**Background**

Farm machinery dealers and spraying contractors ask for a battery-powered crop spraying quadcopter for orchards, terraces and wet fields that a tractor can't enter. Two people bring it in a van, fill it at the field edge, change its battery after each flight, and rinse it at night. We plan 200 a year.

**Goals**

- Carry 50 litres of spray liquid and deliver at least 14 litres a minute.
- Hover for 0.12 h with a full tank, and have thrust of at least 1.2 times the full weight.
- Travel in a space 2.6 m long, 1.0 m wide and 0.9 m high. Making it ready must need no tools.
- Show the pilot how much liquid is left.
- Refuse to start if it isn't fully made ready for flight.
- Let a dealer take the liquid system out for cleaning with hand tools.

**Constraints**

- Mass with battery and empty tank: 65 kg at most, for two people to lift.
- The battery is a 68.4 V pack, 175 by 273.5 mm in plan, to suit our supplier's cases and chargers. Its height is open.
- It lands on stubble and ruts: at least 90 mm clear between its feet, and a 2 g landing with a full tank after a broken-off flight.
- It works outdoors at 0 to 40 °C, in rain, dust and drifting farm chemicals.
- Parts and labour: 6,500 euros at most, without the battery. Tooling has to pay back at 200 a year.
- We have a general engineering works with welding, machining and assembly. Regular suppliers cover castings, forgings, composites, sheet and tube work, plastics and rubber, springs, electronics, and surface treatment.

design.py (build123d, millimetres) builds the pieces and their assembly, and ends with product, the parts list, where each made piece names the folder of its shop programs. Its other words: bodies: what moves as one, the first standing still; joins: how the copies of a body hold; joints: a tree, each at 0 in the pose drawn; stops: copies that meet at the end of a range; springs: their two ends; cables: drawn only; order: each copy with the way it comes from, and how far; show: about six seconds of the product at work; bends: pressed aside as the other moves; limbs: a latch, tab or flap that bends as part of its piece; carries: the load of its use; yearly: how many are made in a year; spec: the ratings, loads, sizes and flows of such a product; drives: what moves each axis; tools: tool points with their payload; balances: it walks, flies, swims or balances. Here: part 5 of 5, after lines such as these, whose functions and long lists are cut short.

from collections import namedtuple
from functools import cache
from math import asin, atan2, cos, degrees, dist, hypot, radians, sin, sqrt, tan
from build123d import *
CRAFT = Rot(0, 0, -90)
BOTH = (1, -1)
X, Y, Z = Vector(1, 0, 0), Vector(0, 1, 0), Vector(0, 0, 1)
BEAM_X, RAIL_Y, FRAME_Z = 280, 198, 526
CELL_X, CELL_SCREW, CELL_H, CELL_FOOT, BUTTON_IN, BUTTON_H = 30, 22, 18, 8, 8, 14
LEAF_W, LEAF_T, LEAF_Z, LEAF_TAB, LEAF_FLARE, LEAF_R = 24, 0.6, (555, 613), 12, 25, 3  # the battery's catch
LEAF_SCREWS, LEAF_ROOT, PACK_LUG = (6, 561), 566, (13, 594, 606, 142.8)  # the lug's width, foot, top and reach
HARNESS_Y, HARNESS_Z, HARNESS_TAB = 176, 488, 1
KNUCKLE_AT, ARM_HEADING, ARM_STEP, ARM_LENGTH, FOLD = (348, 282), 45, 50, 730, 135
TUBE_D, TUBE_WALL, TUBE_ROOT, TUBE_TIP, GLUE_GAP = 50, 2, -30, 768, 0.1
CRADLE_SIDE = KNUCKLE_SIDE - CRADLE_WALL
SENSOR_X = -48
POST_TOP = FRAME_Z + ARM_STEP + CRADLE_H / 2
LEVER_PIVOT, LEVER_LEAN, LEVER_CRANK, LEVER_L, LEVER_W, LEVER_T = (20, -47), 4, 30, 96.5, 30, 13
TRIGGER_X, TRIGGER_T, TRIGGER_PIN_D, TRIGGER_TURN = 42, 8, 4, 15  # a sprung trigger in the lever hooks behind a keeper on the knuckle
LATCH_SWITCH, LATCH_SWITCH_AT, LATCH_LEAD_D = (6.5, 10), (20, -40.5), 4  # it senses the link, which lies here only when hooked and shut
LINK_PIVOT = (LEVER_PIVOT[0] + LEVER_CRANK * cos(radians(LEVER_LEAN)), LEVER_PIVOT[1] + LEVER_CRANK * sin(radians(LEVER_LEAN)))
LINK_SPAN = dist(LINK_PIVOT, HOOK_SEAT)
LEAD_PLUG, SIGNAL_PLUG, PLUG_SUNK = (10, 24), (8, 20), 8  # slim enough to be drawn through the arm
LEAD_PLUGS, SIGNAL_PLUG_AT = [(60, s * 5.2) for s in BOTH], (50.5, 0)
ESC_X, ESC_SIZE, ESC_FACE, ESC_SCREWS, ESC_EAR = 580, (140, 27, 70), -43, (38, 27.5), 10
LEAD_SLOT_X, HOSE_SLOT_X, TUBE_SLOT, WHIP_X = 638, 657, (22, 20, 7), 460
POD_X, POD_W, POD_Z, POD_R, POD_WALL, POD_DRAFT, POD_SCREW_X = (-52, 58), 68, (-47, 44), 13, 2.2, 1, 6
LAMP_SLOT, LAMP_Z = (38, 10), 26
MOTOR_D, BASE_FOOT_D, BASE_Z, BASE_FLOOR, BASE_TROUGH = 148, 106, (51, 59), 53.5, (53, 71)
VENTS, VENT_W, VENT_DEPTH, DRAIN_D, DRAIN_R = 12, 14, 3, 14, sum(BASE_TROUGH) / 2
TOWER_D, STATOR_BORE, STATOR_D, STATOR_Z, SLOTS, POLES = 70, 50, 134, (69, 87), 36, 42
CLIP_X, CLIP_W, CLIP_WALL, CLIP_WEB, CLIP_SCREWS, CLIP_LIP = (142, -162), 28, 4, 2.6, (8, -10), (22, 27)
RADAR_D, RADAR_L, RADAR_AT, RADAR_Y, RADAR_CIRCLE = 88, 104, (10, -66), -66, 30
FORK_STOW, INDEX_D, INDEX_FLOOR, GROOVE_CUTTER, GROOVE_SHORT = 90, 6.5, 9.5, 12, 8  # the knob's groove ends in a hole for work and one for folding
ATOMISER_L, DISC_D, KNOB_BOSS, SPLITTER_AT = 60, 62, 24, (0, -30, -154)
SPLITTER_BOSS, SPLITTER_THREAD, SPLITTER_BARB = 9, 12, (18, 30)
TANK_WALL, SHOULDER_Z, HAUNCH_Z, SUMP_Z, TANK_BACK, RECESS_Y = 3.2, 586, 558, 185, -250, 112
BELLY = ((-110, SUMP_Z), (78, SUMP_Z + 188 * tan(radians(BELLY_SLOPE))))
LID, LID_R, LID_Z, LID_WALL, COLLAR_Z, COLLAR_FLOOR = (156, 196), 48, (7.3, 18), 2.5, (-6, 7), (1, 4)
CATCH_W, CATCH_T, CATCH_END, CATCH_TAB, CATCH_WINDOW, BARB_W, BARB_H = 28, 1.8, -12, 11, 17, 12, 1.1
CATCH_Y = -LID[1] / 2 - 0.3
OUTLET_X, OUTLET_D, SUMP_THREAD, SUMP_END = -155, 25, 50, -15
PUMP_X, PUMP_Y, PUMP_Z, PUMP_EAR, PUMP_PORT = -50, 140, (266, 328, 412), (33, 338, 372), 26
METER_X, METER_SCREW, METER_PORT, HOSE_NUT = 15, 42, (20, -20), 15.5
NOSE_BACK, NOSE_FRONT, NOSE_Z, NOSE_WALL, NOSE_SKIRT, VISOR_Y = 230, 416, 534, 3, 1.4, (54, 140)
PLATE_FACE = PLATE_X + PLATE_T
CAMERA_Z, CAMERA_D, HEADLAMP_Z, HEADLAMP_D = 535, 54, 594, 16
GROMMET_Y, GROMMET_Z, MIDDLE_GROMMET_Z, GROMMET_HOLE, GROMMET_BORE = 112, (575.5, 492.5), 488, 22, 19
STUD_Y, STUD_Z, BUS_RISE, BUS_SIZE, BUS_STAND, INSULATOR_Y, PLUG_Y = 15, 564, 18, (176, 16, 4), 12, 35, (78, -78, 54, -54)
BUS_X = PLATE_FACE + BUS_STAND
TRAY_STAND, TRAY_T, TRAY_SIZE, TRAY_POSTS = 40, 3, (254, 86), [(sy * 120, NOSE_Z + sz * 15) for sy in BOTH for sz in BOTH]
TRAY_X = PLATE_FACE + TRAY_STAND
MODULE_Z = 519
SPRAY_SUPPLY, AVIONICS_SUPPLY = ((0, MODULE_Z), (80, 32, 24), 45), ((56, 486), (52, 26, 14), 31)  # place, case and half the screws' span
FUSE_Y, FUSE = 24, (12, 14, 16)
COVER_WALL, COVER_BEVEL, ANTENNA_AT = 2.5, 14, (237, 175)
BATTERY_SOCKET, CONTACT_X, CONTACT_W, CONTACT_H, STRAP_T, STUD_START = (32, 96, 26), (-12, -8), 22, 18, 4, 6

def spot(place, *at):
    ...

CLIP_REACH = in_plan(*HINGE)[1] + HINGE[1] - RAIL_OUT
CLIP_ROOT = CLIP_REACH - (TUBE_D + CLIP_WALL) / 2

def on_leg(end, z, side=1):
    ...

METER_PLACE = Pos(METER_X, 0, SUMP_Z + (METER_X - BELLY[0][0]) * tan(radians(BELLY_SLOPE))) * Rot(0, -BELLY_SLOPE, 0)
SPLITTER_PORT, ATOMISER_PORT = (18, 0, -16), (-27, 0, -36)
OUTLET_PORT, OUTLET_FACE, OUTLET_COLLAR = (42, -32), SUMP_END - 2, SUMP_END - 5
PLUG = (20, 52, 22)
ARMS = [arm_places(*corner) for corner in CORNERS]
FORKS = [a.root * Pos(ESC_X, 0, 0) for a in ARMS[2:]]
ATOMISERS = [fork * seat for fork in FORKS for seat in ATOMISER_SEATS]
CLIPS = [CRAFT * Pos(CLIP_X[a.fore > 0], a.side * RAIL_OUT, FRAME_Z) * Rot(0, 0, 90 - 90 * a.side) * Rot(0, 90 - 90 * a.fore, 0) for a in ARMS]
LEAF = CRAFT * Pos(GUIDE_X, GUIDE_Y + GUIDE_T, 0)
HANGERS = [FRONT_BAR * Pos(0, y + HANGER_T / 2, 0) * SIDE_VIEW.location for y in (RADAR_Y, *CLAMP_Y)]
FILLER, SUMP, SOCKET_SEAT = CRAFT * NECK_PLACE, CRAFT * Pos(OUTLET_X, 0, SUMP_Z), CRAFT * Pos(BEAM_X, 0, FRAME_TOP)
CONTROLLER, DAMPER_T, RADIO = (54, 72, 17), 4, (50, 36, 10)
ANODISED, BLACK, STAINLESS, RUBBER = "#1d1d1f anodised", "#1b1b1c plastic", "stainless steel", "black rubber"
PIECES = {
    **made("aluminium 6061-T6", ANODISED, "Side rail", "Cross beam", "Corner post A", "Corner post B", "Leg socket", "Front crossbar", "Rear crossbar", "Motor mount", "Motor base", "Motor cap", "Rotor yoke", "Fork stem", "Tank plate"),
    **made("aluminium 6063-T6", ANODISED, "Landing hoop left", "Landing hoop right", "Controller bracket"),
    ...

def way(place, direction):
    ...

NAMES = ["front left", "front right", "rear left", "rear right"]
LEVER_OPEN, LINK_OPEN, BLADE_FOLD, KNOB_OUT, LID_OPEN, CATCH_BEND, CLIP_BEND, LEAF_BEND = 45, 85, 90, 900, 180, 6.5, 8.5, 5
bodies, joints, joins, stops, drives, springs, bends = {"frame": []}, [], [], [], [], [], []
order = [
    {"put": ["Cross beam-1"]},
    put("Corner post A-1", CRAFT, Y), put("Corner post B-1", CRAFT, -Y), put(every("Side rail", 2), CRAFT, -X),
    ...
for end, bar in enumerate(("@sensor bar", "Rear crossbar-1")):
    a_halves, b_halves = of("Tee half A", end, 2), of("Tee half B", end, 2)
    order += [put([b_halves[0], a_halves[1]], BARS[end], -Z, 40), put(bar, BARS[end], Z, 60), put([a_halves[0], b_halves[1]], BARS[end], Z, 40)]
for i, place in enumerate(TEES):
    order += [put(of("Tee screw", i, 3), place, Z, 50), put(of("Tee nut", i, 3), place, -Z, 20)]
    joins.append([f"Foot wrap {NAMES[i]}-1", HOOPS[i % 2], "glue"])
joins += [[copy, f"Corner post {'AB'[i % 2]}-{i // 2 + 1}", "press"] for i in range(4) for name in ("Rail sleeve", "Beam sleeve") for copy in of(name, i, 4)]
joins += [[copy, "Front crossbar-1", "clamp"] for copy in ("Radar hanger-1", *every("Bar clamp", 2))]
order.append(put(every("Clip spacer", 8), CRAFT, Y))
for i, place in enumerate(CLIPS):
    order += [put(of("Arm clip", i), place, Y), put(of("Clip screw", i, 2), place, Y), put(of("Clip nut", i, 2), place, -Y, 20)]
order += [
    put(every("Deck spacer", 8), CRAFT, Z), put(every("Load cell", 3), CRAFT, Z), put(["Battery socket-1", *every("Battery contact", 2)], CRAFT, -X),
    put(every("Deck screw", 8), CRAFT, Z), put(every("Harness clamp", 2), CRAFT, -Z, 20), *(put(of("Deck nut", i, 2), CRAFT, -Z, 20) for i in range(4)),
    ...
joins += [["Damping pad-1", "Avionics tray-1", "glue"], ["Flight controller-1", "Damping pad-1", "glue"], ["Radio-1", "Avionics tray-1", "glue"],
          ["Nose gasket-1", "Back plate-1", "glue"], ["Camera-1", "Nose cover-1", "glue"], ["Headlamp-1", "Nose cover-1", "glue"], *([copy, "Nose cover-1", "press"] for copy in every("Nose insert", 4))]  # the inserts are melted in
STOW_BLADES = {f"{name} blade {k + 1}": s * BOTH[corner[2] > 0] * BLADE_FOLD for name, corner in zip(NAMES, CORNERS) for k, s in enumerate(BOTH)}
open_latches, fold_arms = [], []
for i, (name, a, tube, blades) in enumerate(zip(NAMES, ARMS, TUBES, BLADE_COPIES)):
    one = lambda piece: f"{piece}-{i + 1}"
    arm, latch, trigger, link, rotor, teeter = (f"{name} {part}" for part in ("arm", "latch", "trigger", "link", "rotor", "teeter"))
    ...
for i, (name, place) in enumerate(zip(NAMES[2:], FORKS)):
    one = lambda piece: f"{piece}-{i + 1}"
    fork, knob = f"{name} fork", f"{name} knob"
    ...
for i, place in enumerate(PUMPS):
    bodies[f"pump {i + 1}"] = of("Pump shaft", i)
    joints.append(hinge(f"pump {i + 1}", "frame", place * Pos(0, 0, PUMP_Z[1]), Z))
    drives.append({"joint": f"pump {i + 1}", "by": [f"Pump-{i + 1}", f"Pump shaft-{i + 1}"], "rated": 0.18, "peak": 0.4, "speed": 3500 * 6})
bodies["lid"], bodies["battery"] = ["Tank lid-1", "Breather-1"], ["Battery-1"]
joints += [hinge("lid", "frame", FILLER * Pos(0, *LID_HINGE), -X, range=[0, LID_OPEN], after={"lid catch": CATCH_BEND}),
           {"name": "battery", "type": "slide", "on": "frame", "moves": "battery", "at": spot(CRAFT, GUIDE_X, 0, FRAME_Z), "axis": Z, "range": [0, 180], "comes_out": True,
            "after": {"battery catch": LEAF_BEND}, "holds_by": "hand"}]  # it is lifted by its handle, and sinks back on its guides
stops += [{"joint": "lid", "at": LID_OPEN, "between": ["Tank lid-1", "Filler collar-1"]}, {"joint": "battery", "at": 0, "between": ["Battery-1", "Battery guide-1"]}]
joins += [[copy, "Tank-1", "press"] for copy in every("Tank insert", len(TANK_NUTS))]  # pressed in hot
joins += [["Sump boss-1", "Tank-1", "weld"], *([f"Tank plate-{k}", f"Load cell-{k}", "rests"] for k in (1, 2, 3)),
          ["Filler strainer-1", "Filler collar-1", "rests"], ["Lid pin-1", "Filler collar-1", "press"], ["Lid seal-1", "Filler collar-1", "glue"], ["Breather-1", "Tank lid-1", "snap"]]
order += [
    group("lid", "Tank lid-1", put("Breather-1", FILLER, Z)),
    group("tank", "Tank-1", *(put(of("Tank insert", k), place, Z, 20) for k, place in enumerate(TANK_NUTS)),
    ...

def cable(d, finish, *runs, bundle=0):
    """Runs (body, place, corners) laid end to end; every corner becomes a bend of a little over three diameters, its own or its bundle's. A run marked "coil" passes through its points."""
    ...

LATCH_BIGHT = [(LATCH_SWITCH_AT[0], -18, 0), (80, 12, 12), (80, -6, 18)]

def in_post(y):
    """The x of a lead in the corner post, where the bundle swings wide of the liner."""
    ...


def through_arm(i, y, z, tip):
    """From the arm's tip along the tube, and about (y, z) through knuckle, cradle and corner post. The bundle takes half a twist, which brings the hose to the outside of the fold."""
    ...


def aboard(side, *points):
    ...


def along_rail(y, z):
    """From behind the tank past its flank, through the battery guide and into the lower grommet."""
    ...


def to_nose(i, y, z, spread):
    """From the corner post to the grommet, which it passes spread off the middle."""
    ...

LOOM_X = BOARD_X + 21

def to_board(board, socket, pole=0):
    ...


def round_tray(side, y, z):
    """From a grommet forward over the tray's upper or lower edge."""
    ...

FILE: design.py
# Rails. The battery (68.4 V, 270 A, 350 A for 3 s; its own electronic switch and protection) feeds the bus bars through the socket's studs,
#   and reports charge, current, cell voltages and temperature by CAN through two of the socket's data pins to the signal board.
#   The board bridges the other two, without which the pack doesn't switch on.
#   68 V: bus bars, four 200 A plugs, 10 mm2 leads to the speed controllers (49 A each hovering at 109 kg, 162 A peak for one, limited to 350 A together: 1.4 times the weight
#         in thrust); three phase leads to each stator. Each controller limits its own current, feeds its position lamp with 12 V, and takes its orders by CAN from the
#         signal board. The motors have no brake and no encoder, and no fuse that could drop a rotor.
#   24 V, 40 A: 20 A fuse on the bar, power module, 4 mm2 cores, spray board, a fuse and a lead each to two pumps (10 A fuse; 3.3 A, 7.3 A peak) and two forks
#         (15 A fuse, 1.5 mm2; two atomisers, 10 A at full flow, 12.5 A peak); all have their own drivers and a PWM core.
#   12 V, 5 A: 3 A fuse on the bar, avionics supply, signal board; radar, camera, headlamp and flight controller, which feeds the radio and, on the spray board,
#         the load cells and flow meter (CAN).
#   5 V, 50 mA: the signal board's regulator; on each arm a Hall switch (arm out) and an inductive switch (link hooked and shut) in series, and the gate that blocks arming.
#         The stop is on the remote, and reaches the controller by radio.
# Liquid: sump, outlet, flow meter, pumps, rear arms, splitters, atomisers; a hose nut grips every end. The splitters' valves hold the tank's 0.05 bar when the pumps stand.
# An arm's harness is made up with its plugs and drawn in from the nose, slim plugs first; it parts from the speed controller at them.
# The leads of latch switches, whips, load cells, pumps, meter and atomisers part at slim plugs next to those units, which are not drawn
RED, HOSE, LEAD, SIGNAL, SLEEVING = "#b3261e plastic", "#e9e7e0 plastic", 7, 3, 11.4
PLUG_X = BUS_X + BUS_SIZE[2] + PLUG[2] / 2
CONTROLLER_X = TRAY_X + TRAY_T + DAMPER_T + CONTROLLER[2] / 2
cables = []
for i, (name, a) in enumerate(zip(NAMES, ARMS)):
    arm, entry = f"{name} arm", GROMMET_Z[a.fore < 0]
    for (x, level), z, finish in zip(LEAD_PLUGS, (-4, 4), (RUBBER, RED)):
        inside = [(PLUG_X, PLUG_Y[0] + PLUG[0] / 2, entry + z)] if a.fore > 0 else [(PLUG_X, PLUG_Y[2] + z, entry + z), (PLUG_X, PLUG_Y[2] + z, STUD_Z - PLUG[1] / 2)]
        cables.append(cable(LEAD, finish, *through_arm(i, 3, z, [(ESC_X + x, ESC_FACE - PLUG_SUNK + LEAD_PLUG[1], level), (ESC_X + x, -3, level)]), to_nose(i, 3, z, (0, z)), aboard(a.side, (PLUG_X, GROMMET_Y, entry + z), *inside)))
    cables.append(cable(SIGNAL, RUBBER, *through_arm(i, -3, -8, [(ESC_X + SIGNAL_PLUG_AT[0], y, z) for y, z in ((ESC_FACE - PLUG_SUNK + SIGNAL_PLUG[1], 0), (4, 0))]), to_nose(i, -3, -8, (-6, 0)),
                        round_tray(a.side, GROMMET_Y - 6, entry), to_board(0, f"motor {i + 1}")))
    cables.append(cable(2, RUBBER, *through_arm(i, -7, 6.5, [(LATCH_SWITCH_AT[0], LATCH_SWITCH_AT[1] + LATCH_SWITCH[1], 0), *LATCH_BIGHT]), to_nose(i, -7, 6.5, (-5, -5)),
                        round_tray(a.side, GROMMET_Y - 5, entry - 5), to_board(0, f"arm {i + 1}")))
    end = ESC_X + ESC_SIZE[0] / 2
    gather, corner = Vector(end + 24 - ARM_LENGTH, -a.hand * 57, 0), Vector(0, -a.hand * DRAIN_R, -8)
    cables.append(cable(SLEEVING, RUBBER, (arm, a.motor, [gather, corner, (0, corner.Y, BASE_Z[0] - 2)])))
    for k, colour in enumerate(("#e0823c", "#e2c02a", "#3a6fb0")):
        across, up = 2.9 * cos(radians(60 + 120 * k)), 2.9 * sin(radians(60 + 120 * k))
        cables.append(cable(5, f"{colour} plastic", (arm, a.root, [(end, -a.hand * 56, 3 * up)]),
                            (arm, a.motor, [gather + (-6, across, up), corner + (-up, across, up), (-up, corner.Y + across, STATOR_Z[0] - 5.5)]), bundle=SLEEVING))
    cables.append(cable(2, RUBBER, (arm, a.root, [(end, -a.hand * 48, 22), (end + 12, -a.hand * 48, 22), (end + 22, -a.hand * 26, 27)]),
                        (arm, a.motor, [(-40, -a.hand * 26, LAMP_Z), (38, -a.hand * 26, LAMP_Z), (POD_X[1] - POD_WALL - 7, -a.hand * 14, LAMP_Z)])))
    switch = ("frame", a.hinge, [(SENSOR_X, CRADLE_SIDE - 3, 0), (SENSOR_X, CRADLE_SIDE - 16, 0)])
    if a.fore > 0:
        cables.append(cable(2.5, RUBBER, switch, aboard(a.side, (322, 186, 560), (312, 184, 492), (BEAM_X + 8, 160, 492), (BEAM_X + 8, GROMMET_Y + 5, GROMMET_Z[1] - 5)),
                            round_tray(a.side, GROMMET_Y + 5, GROMMET_Z[1] - 5), to_board(0, f"arm {i + 1}")))
    else:
        cables.append(cable(2.5, RUBBER, switch, aboard(a.side, (-310, 150, 480), (-268, 146, 484), *along_rail(5, 5)), round_tray(a.side, GROMMET_Y + 5, entry + 5), to_board(0, f"arm {i + 1}")))

for k, (a, place) in enumerate(zip(ARMS[2:], FORKS)):
    i, fork, low = 2 + k, f"{NAMES[2 + k]} fork", GROMMET_Z[1]
    x, y, z = SPLITTER_AT
    # The pumps are alike and stand back to back, so the left one has its inlet aft, and its delivery hose swings out round the other.
    inlet, delivery = (PUMP_X - s * a.side * PUMP_PORT for s in BOTH)
    swing = [(-115, 178, 222)] if a.side > 0 else []
    cables.append(cable(10, HOSE, (fork, place, [(x, y, z + SPLITTER_BARB[1]), (x, y, z + SPLITTER_BARB[1] + 20)]), *through_arm(i, -6, 0, [(HOSE_SLOT_X - 3, 0, -50), (HOSE_SLOT_X - 3, 0, 4), (HOSE_SLOT_X - 70, 6, 0)]),
                        aboard(a.side, (-in_post(-6), 140, FRAME_Z - ARM_STEP), (-276, 150, 340), (-215, 165, 250), *swing, (delivery, PUMP_Y, 208), (delivery, PUMP_Y, PUMP_Z[0] - 12))))
    cables.append(cable(5, RUBBER, (fork, place, [(0, 0, -98), (26, 0, -98), (62, 0, -74)]), *through_arm(i, -3, 7.5, [(HOSE_SLOT_X + 6, 0, -50), (HOSE_SLOT_X + 6, 3, -8)]), to_nose(i, -3, 7.5, (6, 0)),
                        round_tray(a.side, GROMMET_Y + 6, low), to_board(1, f"fork {k + 1}")))
    cables.append(cable(2.5, RUBBER, *through_arm(i, 9, 0, [(WHIP_X, 0, 4 - TUBE_D / 2), (WHIP_X, 0, -11), (WHIP_X - 40, -9, -14)]), to_nose(i, 9, 0, (-5, 5)),
                        aboard(a.side, (TRAY_X - 5, GROMMET_Y - 5, low + 5), (TRAY_X - 5, RADIO[0] / 2 + 14, MODULE_Z), (TRAY_X - 5, RADIO[0] / 2, MODULE_Z))))
    for s, seat in zip(BOTH, ATOMISERS[2 * k:2 * k + 2]):
        barb = Vector(x + s * SPLITTER_PORT[0], y, z + SPLITTER_PORT[2])
        cables.append(cable(9, HOSE, (fork, place, [barb, barb + Vector(s * 16, 0, -9)]), (fork, seat, [Vector(ATOMISER_PORT) + Z * 18, ATOMISER_PORT])))
        cables.append(cable(SIGNAL, RUBBER, (fork, place, [(0, 0, -98), (0, 0, -122)]), (fork, seat, [(0, 0, 12), (0, 0, 0)])))
    meter = CRAFT * METER_PLACE
    port = lambda x: (x, a.side * METER_PORT[0], METER_PORT[1])
    level = SUMP_Z + OUTLET_PORT[1]
    cables.append(cable(12, HOSE, aboard(a.side, (OUTLET_X, OUTLET_PORT[0], level), (OUTLET_X, 84, level), (OUTLET_X + 66, 84, level)), ("frame", meter, [port(-66), port(-40)])))
    cables.append(cable(12, HOSE, ("frame", meter, [port(40), port(80)]), aboard(a.side, (98, 112, 196), (inlet, PUMP_Y, 205), (inlet, PUMP_Y, PUMP_Z[0] - 12))))


def by_middle_grommet(k, side, x=110):
    """Round the battery bay and under the front beam to the middle grommet, the k-th of seven round its bore."""
    y, z, level = 5.5 * cos(radians(360 * k / 7)), MIDDLE_GROMMET_Z + 5.5 * sin(radians(360 * k / 7)), 472 - 4 * (k // 2)
    return aboard(side, (x, 160, level), (BEAM_X, 160, level - 14)), aboard(1, (BEAM_X, y, z)), round_tray(1, y, z)


for k, side in enumerate(BOTH):
    cables.append(cable(4, RUBBER, aboard(side, (PUMP_X + 23, PUMP_Y, 400), (-8, PUMP_Y + 4, 400), (30, 166, 424)), *by_middle_grommet(k, side), to_board(1, f"pump {k + 1}")))
    cables.append(cable(SIGNAL, RUBBER, aboard(side, (CELL_X + 17, 186, 566), (84, 164, 566)), *by_middle_grommet(2 + k, side, 84), to_board(1, f"cell {k + 1}")))
    cables.append(cable(SIGNAL, RUBBER, aboard(side, (*ANTENNA_AT, POST_TOP - 6.5), (*ANTENNA_AT, 582), (272, 160, 582), (272, GROMMET_Y + 6, GROMMET_Z[0])), round_tray(side, GROMMET_Y + 6, GROMMET_Z[0]),
                        aboard(side, (CONTROLLER_X, 18, 588), (CONTROLLER_X, 18, NOSE_Z + CONTROLLER[1] / 2))))
    cables.append(cable(SIGNAL, RUBBER, aboard(side, (CONTROLLER_X, 18, NOSE_Z - CONTROLLER[1] / 2), (CONTROLLER_X, 18, 484), (LOOM_X, 50, 484)), to_board(k, "controller")))
    cables.append(cable(4, (RED, RUBBER)[k], aboard(-1, *((x, 22 - 3 * side, z) for x, z in ((PLATE_FACE + 11, MODULE_Z - 16), (PLATE_FACE + 11, 482), (LOOM_X, 482)))), to_board(1, "supply", 3.6 * side)))
FUSE_FOOT, MINUS_Z, FEED_X, SUPPLY_FACE = STUD_Z + BUS_RISE - FUSE[1] / 2, STUD_Z - BUS_RISE, BUS_X + BUS_SIZE[2], PLATE_FACE + AVIONICS_SUPPLY[1][2]
cables += [
    cable(5, RED, aboard(-1, (FEED_X + 5, FUSE_Y + 2, FUSE_FOOT), (FEED_X + 5, FUSE_Y + 6, MODULE_Z + 16))),
    cable(5, RUBBER, aboard(-1, (FEED_X + 2.5, FUSE_Y - 3, MINUS_Z - 2), (FEED_X + 2.5, 10, MODULE_Z + 16))),
    cable(SIGNAL, RED, aboard(1, (PLUG_X, FUSE_Y + 3, FUSE_FOOT), (PLUG_X, 34, 486), (SUPPLY_FACE, 34, 486))),
    cable(SIGNAL, RUBBER, aboard(1, (FEED_X + 2, FUSE_Y + 2, MINUS_Z), (PLUG_X + 2, 39, MINUS_Z - 2), (PLUG_X, 39, 486), (SUPPLY_FACE, 39, 486))),
    cable(4, RUBBER, aboard(1, (SUPPLY_FACE, 74, 479), (LOOM_X, 74, 479)), to_board(0, "supply")),
    cable(SIGNAL, RUBBER, aboard(1, (BEAM_X - 9, BATTERY_SOCKET[1] / 2, 570), (BEAM_X - 9, GROMMET_Y - 5, GROMMET_Z[0] + 5)), round_tray(1, GROMMET_Y - 5, GROMMET_Z[0] + 5), to_board(0, "battery")),
    cable(10, RUBBER, aboard(1, (-268, 9, 489), (-268, 83, 489))),  # the sleeve over the rear load cell's plug
    cable(SIGNAL, RUBBER, aboard(1, (-268, -17, 566), (-261, -40, 566), (-261, -30, 502), (-268, -18, 489), (-268, 100, 489), (-256, 138, 494), (-222, 163, 496), (-150, HARNESS_Y, 497), (40, HARNESS_Y, 497), (76, 163, 492)), *by_middle_grommet(4, 1), to_board(1, "cell 3")),
    cable(SIGNAL, RUBBER, ("frame", CRAFT * METER_PLACE, [(18, -35, -30), (18, -120, -30)]), aboard(-1, (20, 160, 270), (6, 164, 350), (36, 168, 420)), *by_middle_grommet(5, -1), to_board(1, "meter")),
    cable(4, RUBBER, ("frame", HANGERS[0], [(*RADAR_AT, 0), (*RADAR_AT, 28), (-22, -8, 40)]), aboard(-1, on_leg(0, 250) + Vector(-10, -24, 0), on_leg(0, 425) + Vector(4, -22, 0)), *by_middle_grommet(6, -1, 240), to_board(0, "radar")),
    # The leads of camera and headlamp lie in loops, so that the cover comes 150 mm forward before they are unplugged.
    cable(SIGNAL, RUBBER, aboard(1, (NOSE_FRONT - 28, 10, CAMERA_Z), (LOOM_X + 2, 10, CAMERA_Z), (LOOM_X + 4, 10, 470), (LOOM_X + 6, -25, 470), (LOOM_X + 10, -25, 505)), to_board(0, "camera")),
    cable(SIGNAL, RUBBER, aboard(1, (NOSE_FRONT - 14, 0, HEADLAMP_Z), *((LOOM_X + 6, y, z) for y, z in ((0, HEADLAMP_Z), (-34, HEADLAMP_Z), (-34, 565), (30, 565)))), to_board(0, "lamp")),
    cable(SIGNAL, RUBBER, aboard(1, (TRAY_X - 6, 0, MODULE_Z + RADIO[1] / 2), (TRAY_X - 6, 0, 588), (CONTROLLER_X, 0, 588), (CONTROLLER_X, 0, NOSE_Z + CONTROLLER[1] / 2))),
]


def together(moves):
    return {joint: value for move in moves for joint, value in move.items()}


def running(rotor_turns, spray_turns):
    return {d["joint"]: 360 * (rotor_turns if "rotor" in d["joint"] else spray_turns) for d in drives}


def slackened(opened, lift):
    """The levers opened so far, with their hook pins drawn back and lifted a little."""
    rise = LINK_PIVOT[1] - lift - LEVER_PIVOT[1] - LEVER_CRANK * sin(radians(LEVER_LEAN - opened))
    return together({f"{name} latch": opened, f"{name} link": opened - degrees(asin(rise / LINK_SPAN))} for name in NAMES)


CLIP_JAWS = [{"name": f"{name} clip", "of": f"Arm clip-{i + 1}", "box": [[-CLIP_W, CLIP_ROOT - CLIP_WALL / 2 - 0.5, 15], [CLIP_W, CLIP_REACH + CLIP_LIP[1] + 1, ARM_STEP]],
              "at": spot(place, 0, CLIP_ROOT, ARM_STEP), "axis": way(place, -X), "range": [0, CLIP_BEND]} for i, (name, place) in enumerate(zip(NAMES, CLIPS))]
LID_CATCH = {"name": "lid catch", "of": "Tank lid-1", "box": [[-CATCH_W, CATCH_Y - CATCH_TAB - 1, CATCH_END - 1], [CATCH_W, CATCH_Y + 0.1, LID_Z[0]]],
             "at": spot(FILLER, 0, CATCH_Y - CATCH_T / 2, LID_Z[0]), "axis": way(FILLER, -X), "range": [0, CATCH_BEND]}
BATTERY_CATCH = {"name": "battery catch", "of": "Battery catch-1", "box": [[-LEAF_W, -1, LEAF_ROOT], [LEAF_W, LEAF_TAB, LEAF_Z[1] + LEAF_TAB]],
                 "at": spot(LEAF, 0, LEAF_T / 2, LEAF_ROOT), "axis": way(LEAF, -X), "range": [0, LEAF_BEND]}
UNLOCK = [*({f"{name} trigger": TRIGGER_TURN} for name in NAMES), *({f"{name} knob": KNOB_OUT} for name in NAMES[2:])]
FOLD_ORDER = (0, 2, 1, 3)  # one side at a time, front arm first: with both front arms folded and no battery the aircraft tips on a slope of about 13 degrees
STOW = [STOW_BLADES, *open_latches, {jaw["name"]: CLIP_BEND for jaw in CLIP_JAWS}, *({f"{name} fork": FORK_STOW} for name in NAMES[2:])]

product = {
    "name": "Agricultural crop spraying quadcopter drone, 50 litres",
    "yearly": 200,
    "pieces": PIECES,
    "bodies": bodies,
    "joins": joins,
    "joints": joints,
    "stops": stops,
    "drives": drives,
    "springs": springs,
    "bends": bends,
    "limbs": [LID_CATCH, BATTERY_CATCH, *CLIP_JAWS],
    "cables": cables,
    "order": order,
    "tools": [{"on": "Tank-1", "at": spot(CRAFT, BELLY[0][0], 0, SUMP_Z + TANK_WALL), "payload_kg": 52}],  # the tank filled to the brim with water
    "carries": [{"on": ["Tank-1"], "newtons": 510}],
    "balances": True,  # it flies
    "show": [
        {"move": running(2, 0), "seconds": 1.5},
        {"move": running(8, 12), "seconds": 3, "steady": True},
        {"move": together(UNLOCK), "seconds": 0.3},
        *({"move": slackened(*stage), "seconds": 0.2} for stage in ((28, 0), (LEVER_OPEN, 1.7))),
        {"move": together(STOW), "seconds": 1},
        *({"move": fold_arms[i], "seconds": 0.6} for i in FOLD_ORDER),
        {"move": {jaw["name"]: 0 for jaw in CLIP_JAWS}, "seconds": 0.2},
    ],
    "spec": {"grams": 51400, "volts": 68.4, "watts": 13400, "run_hours": 0.12, "use": "vehicle, outdoor, wet", "celsius": [0, 40], "rpm": 2433,
             "flows": [{"of": "water", "bar": 0.06, "in": spot(FILLER, 0, 0, -10), "out": spot(SUMP, 0, OUTLET_PORT[0] - 2, OUTLET_PORT[1]), "bore": 7}],
             "loads": [{"on": f"Motor base-{i + 1}", "newtons": 576, "way": way(a.motor, Z)} for i, a in enumerate(ARMS)]},
}
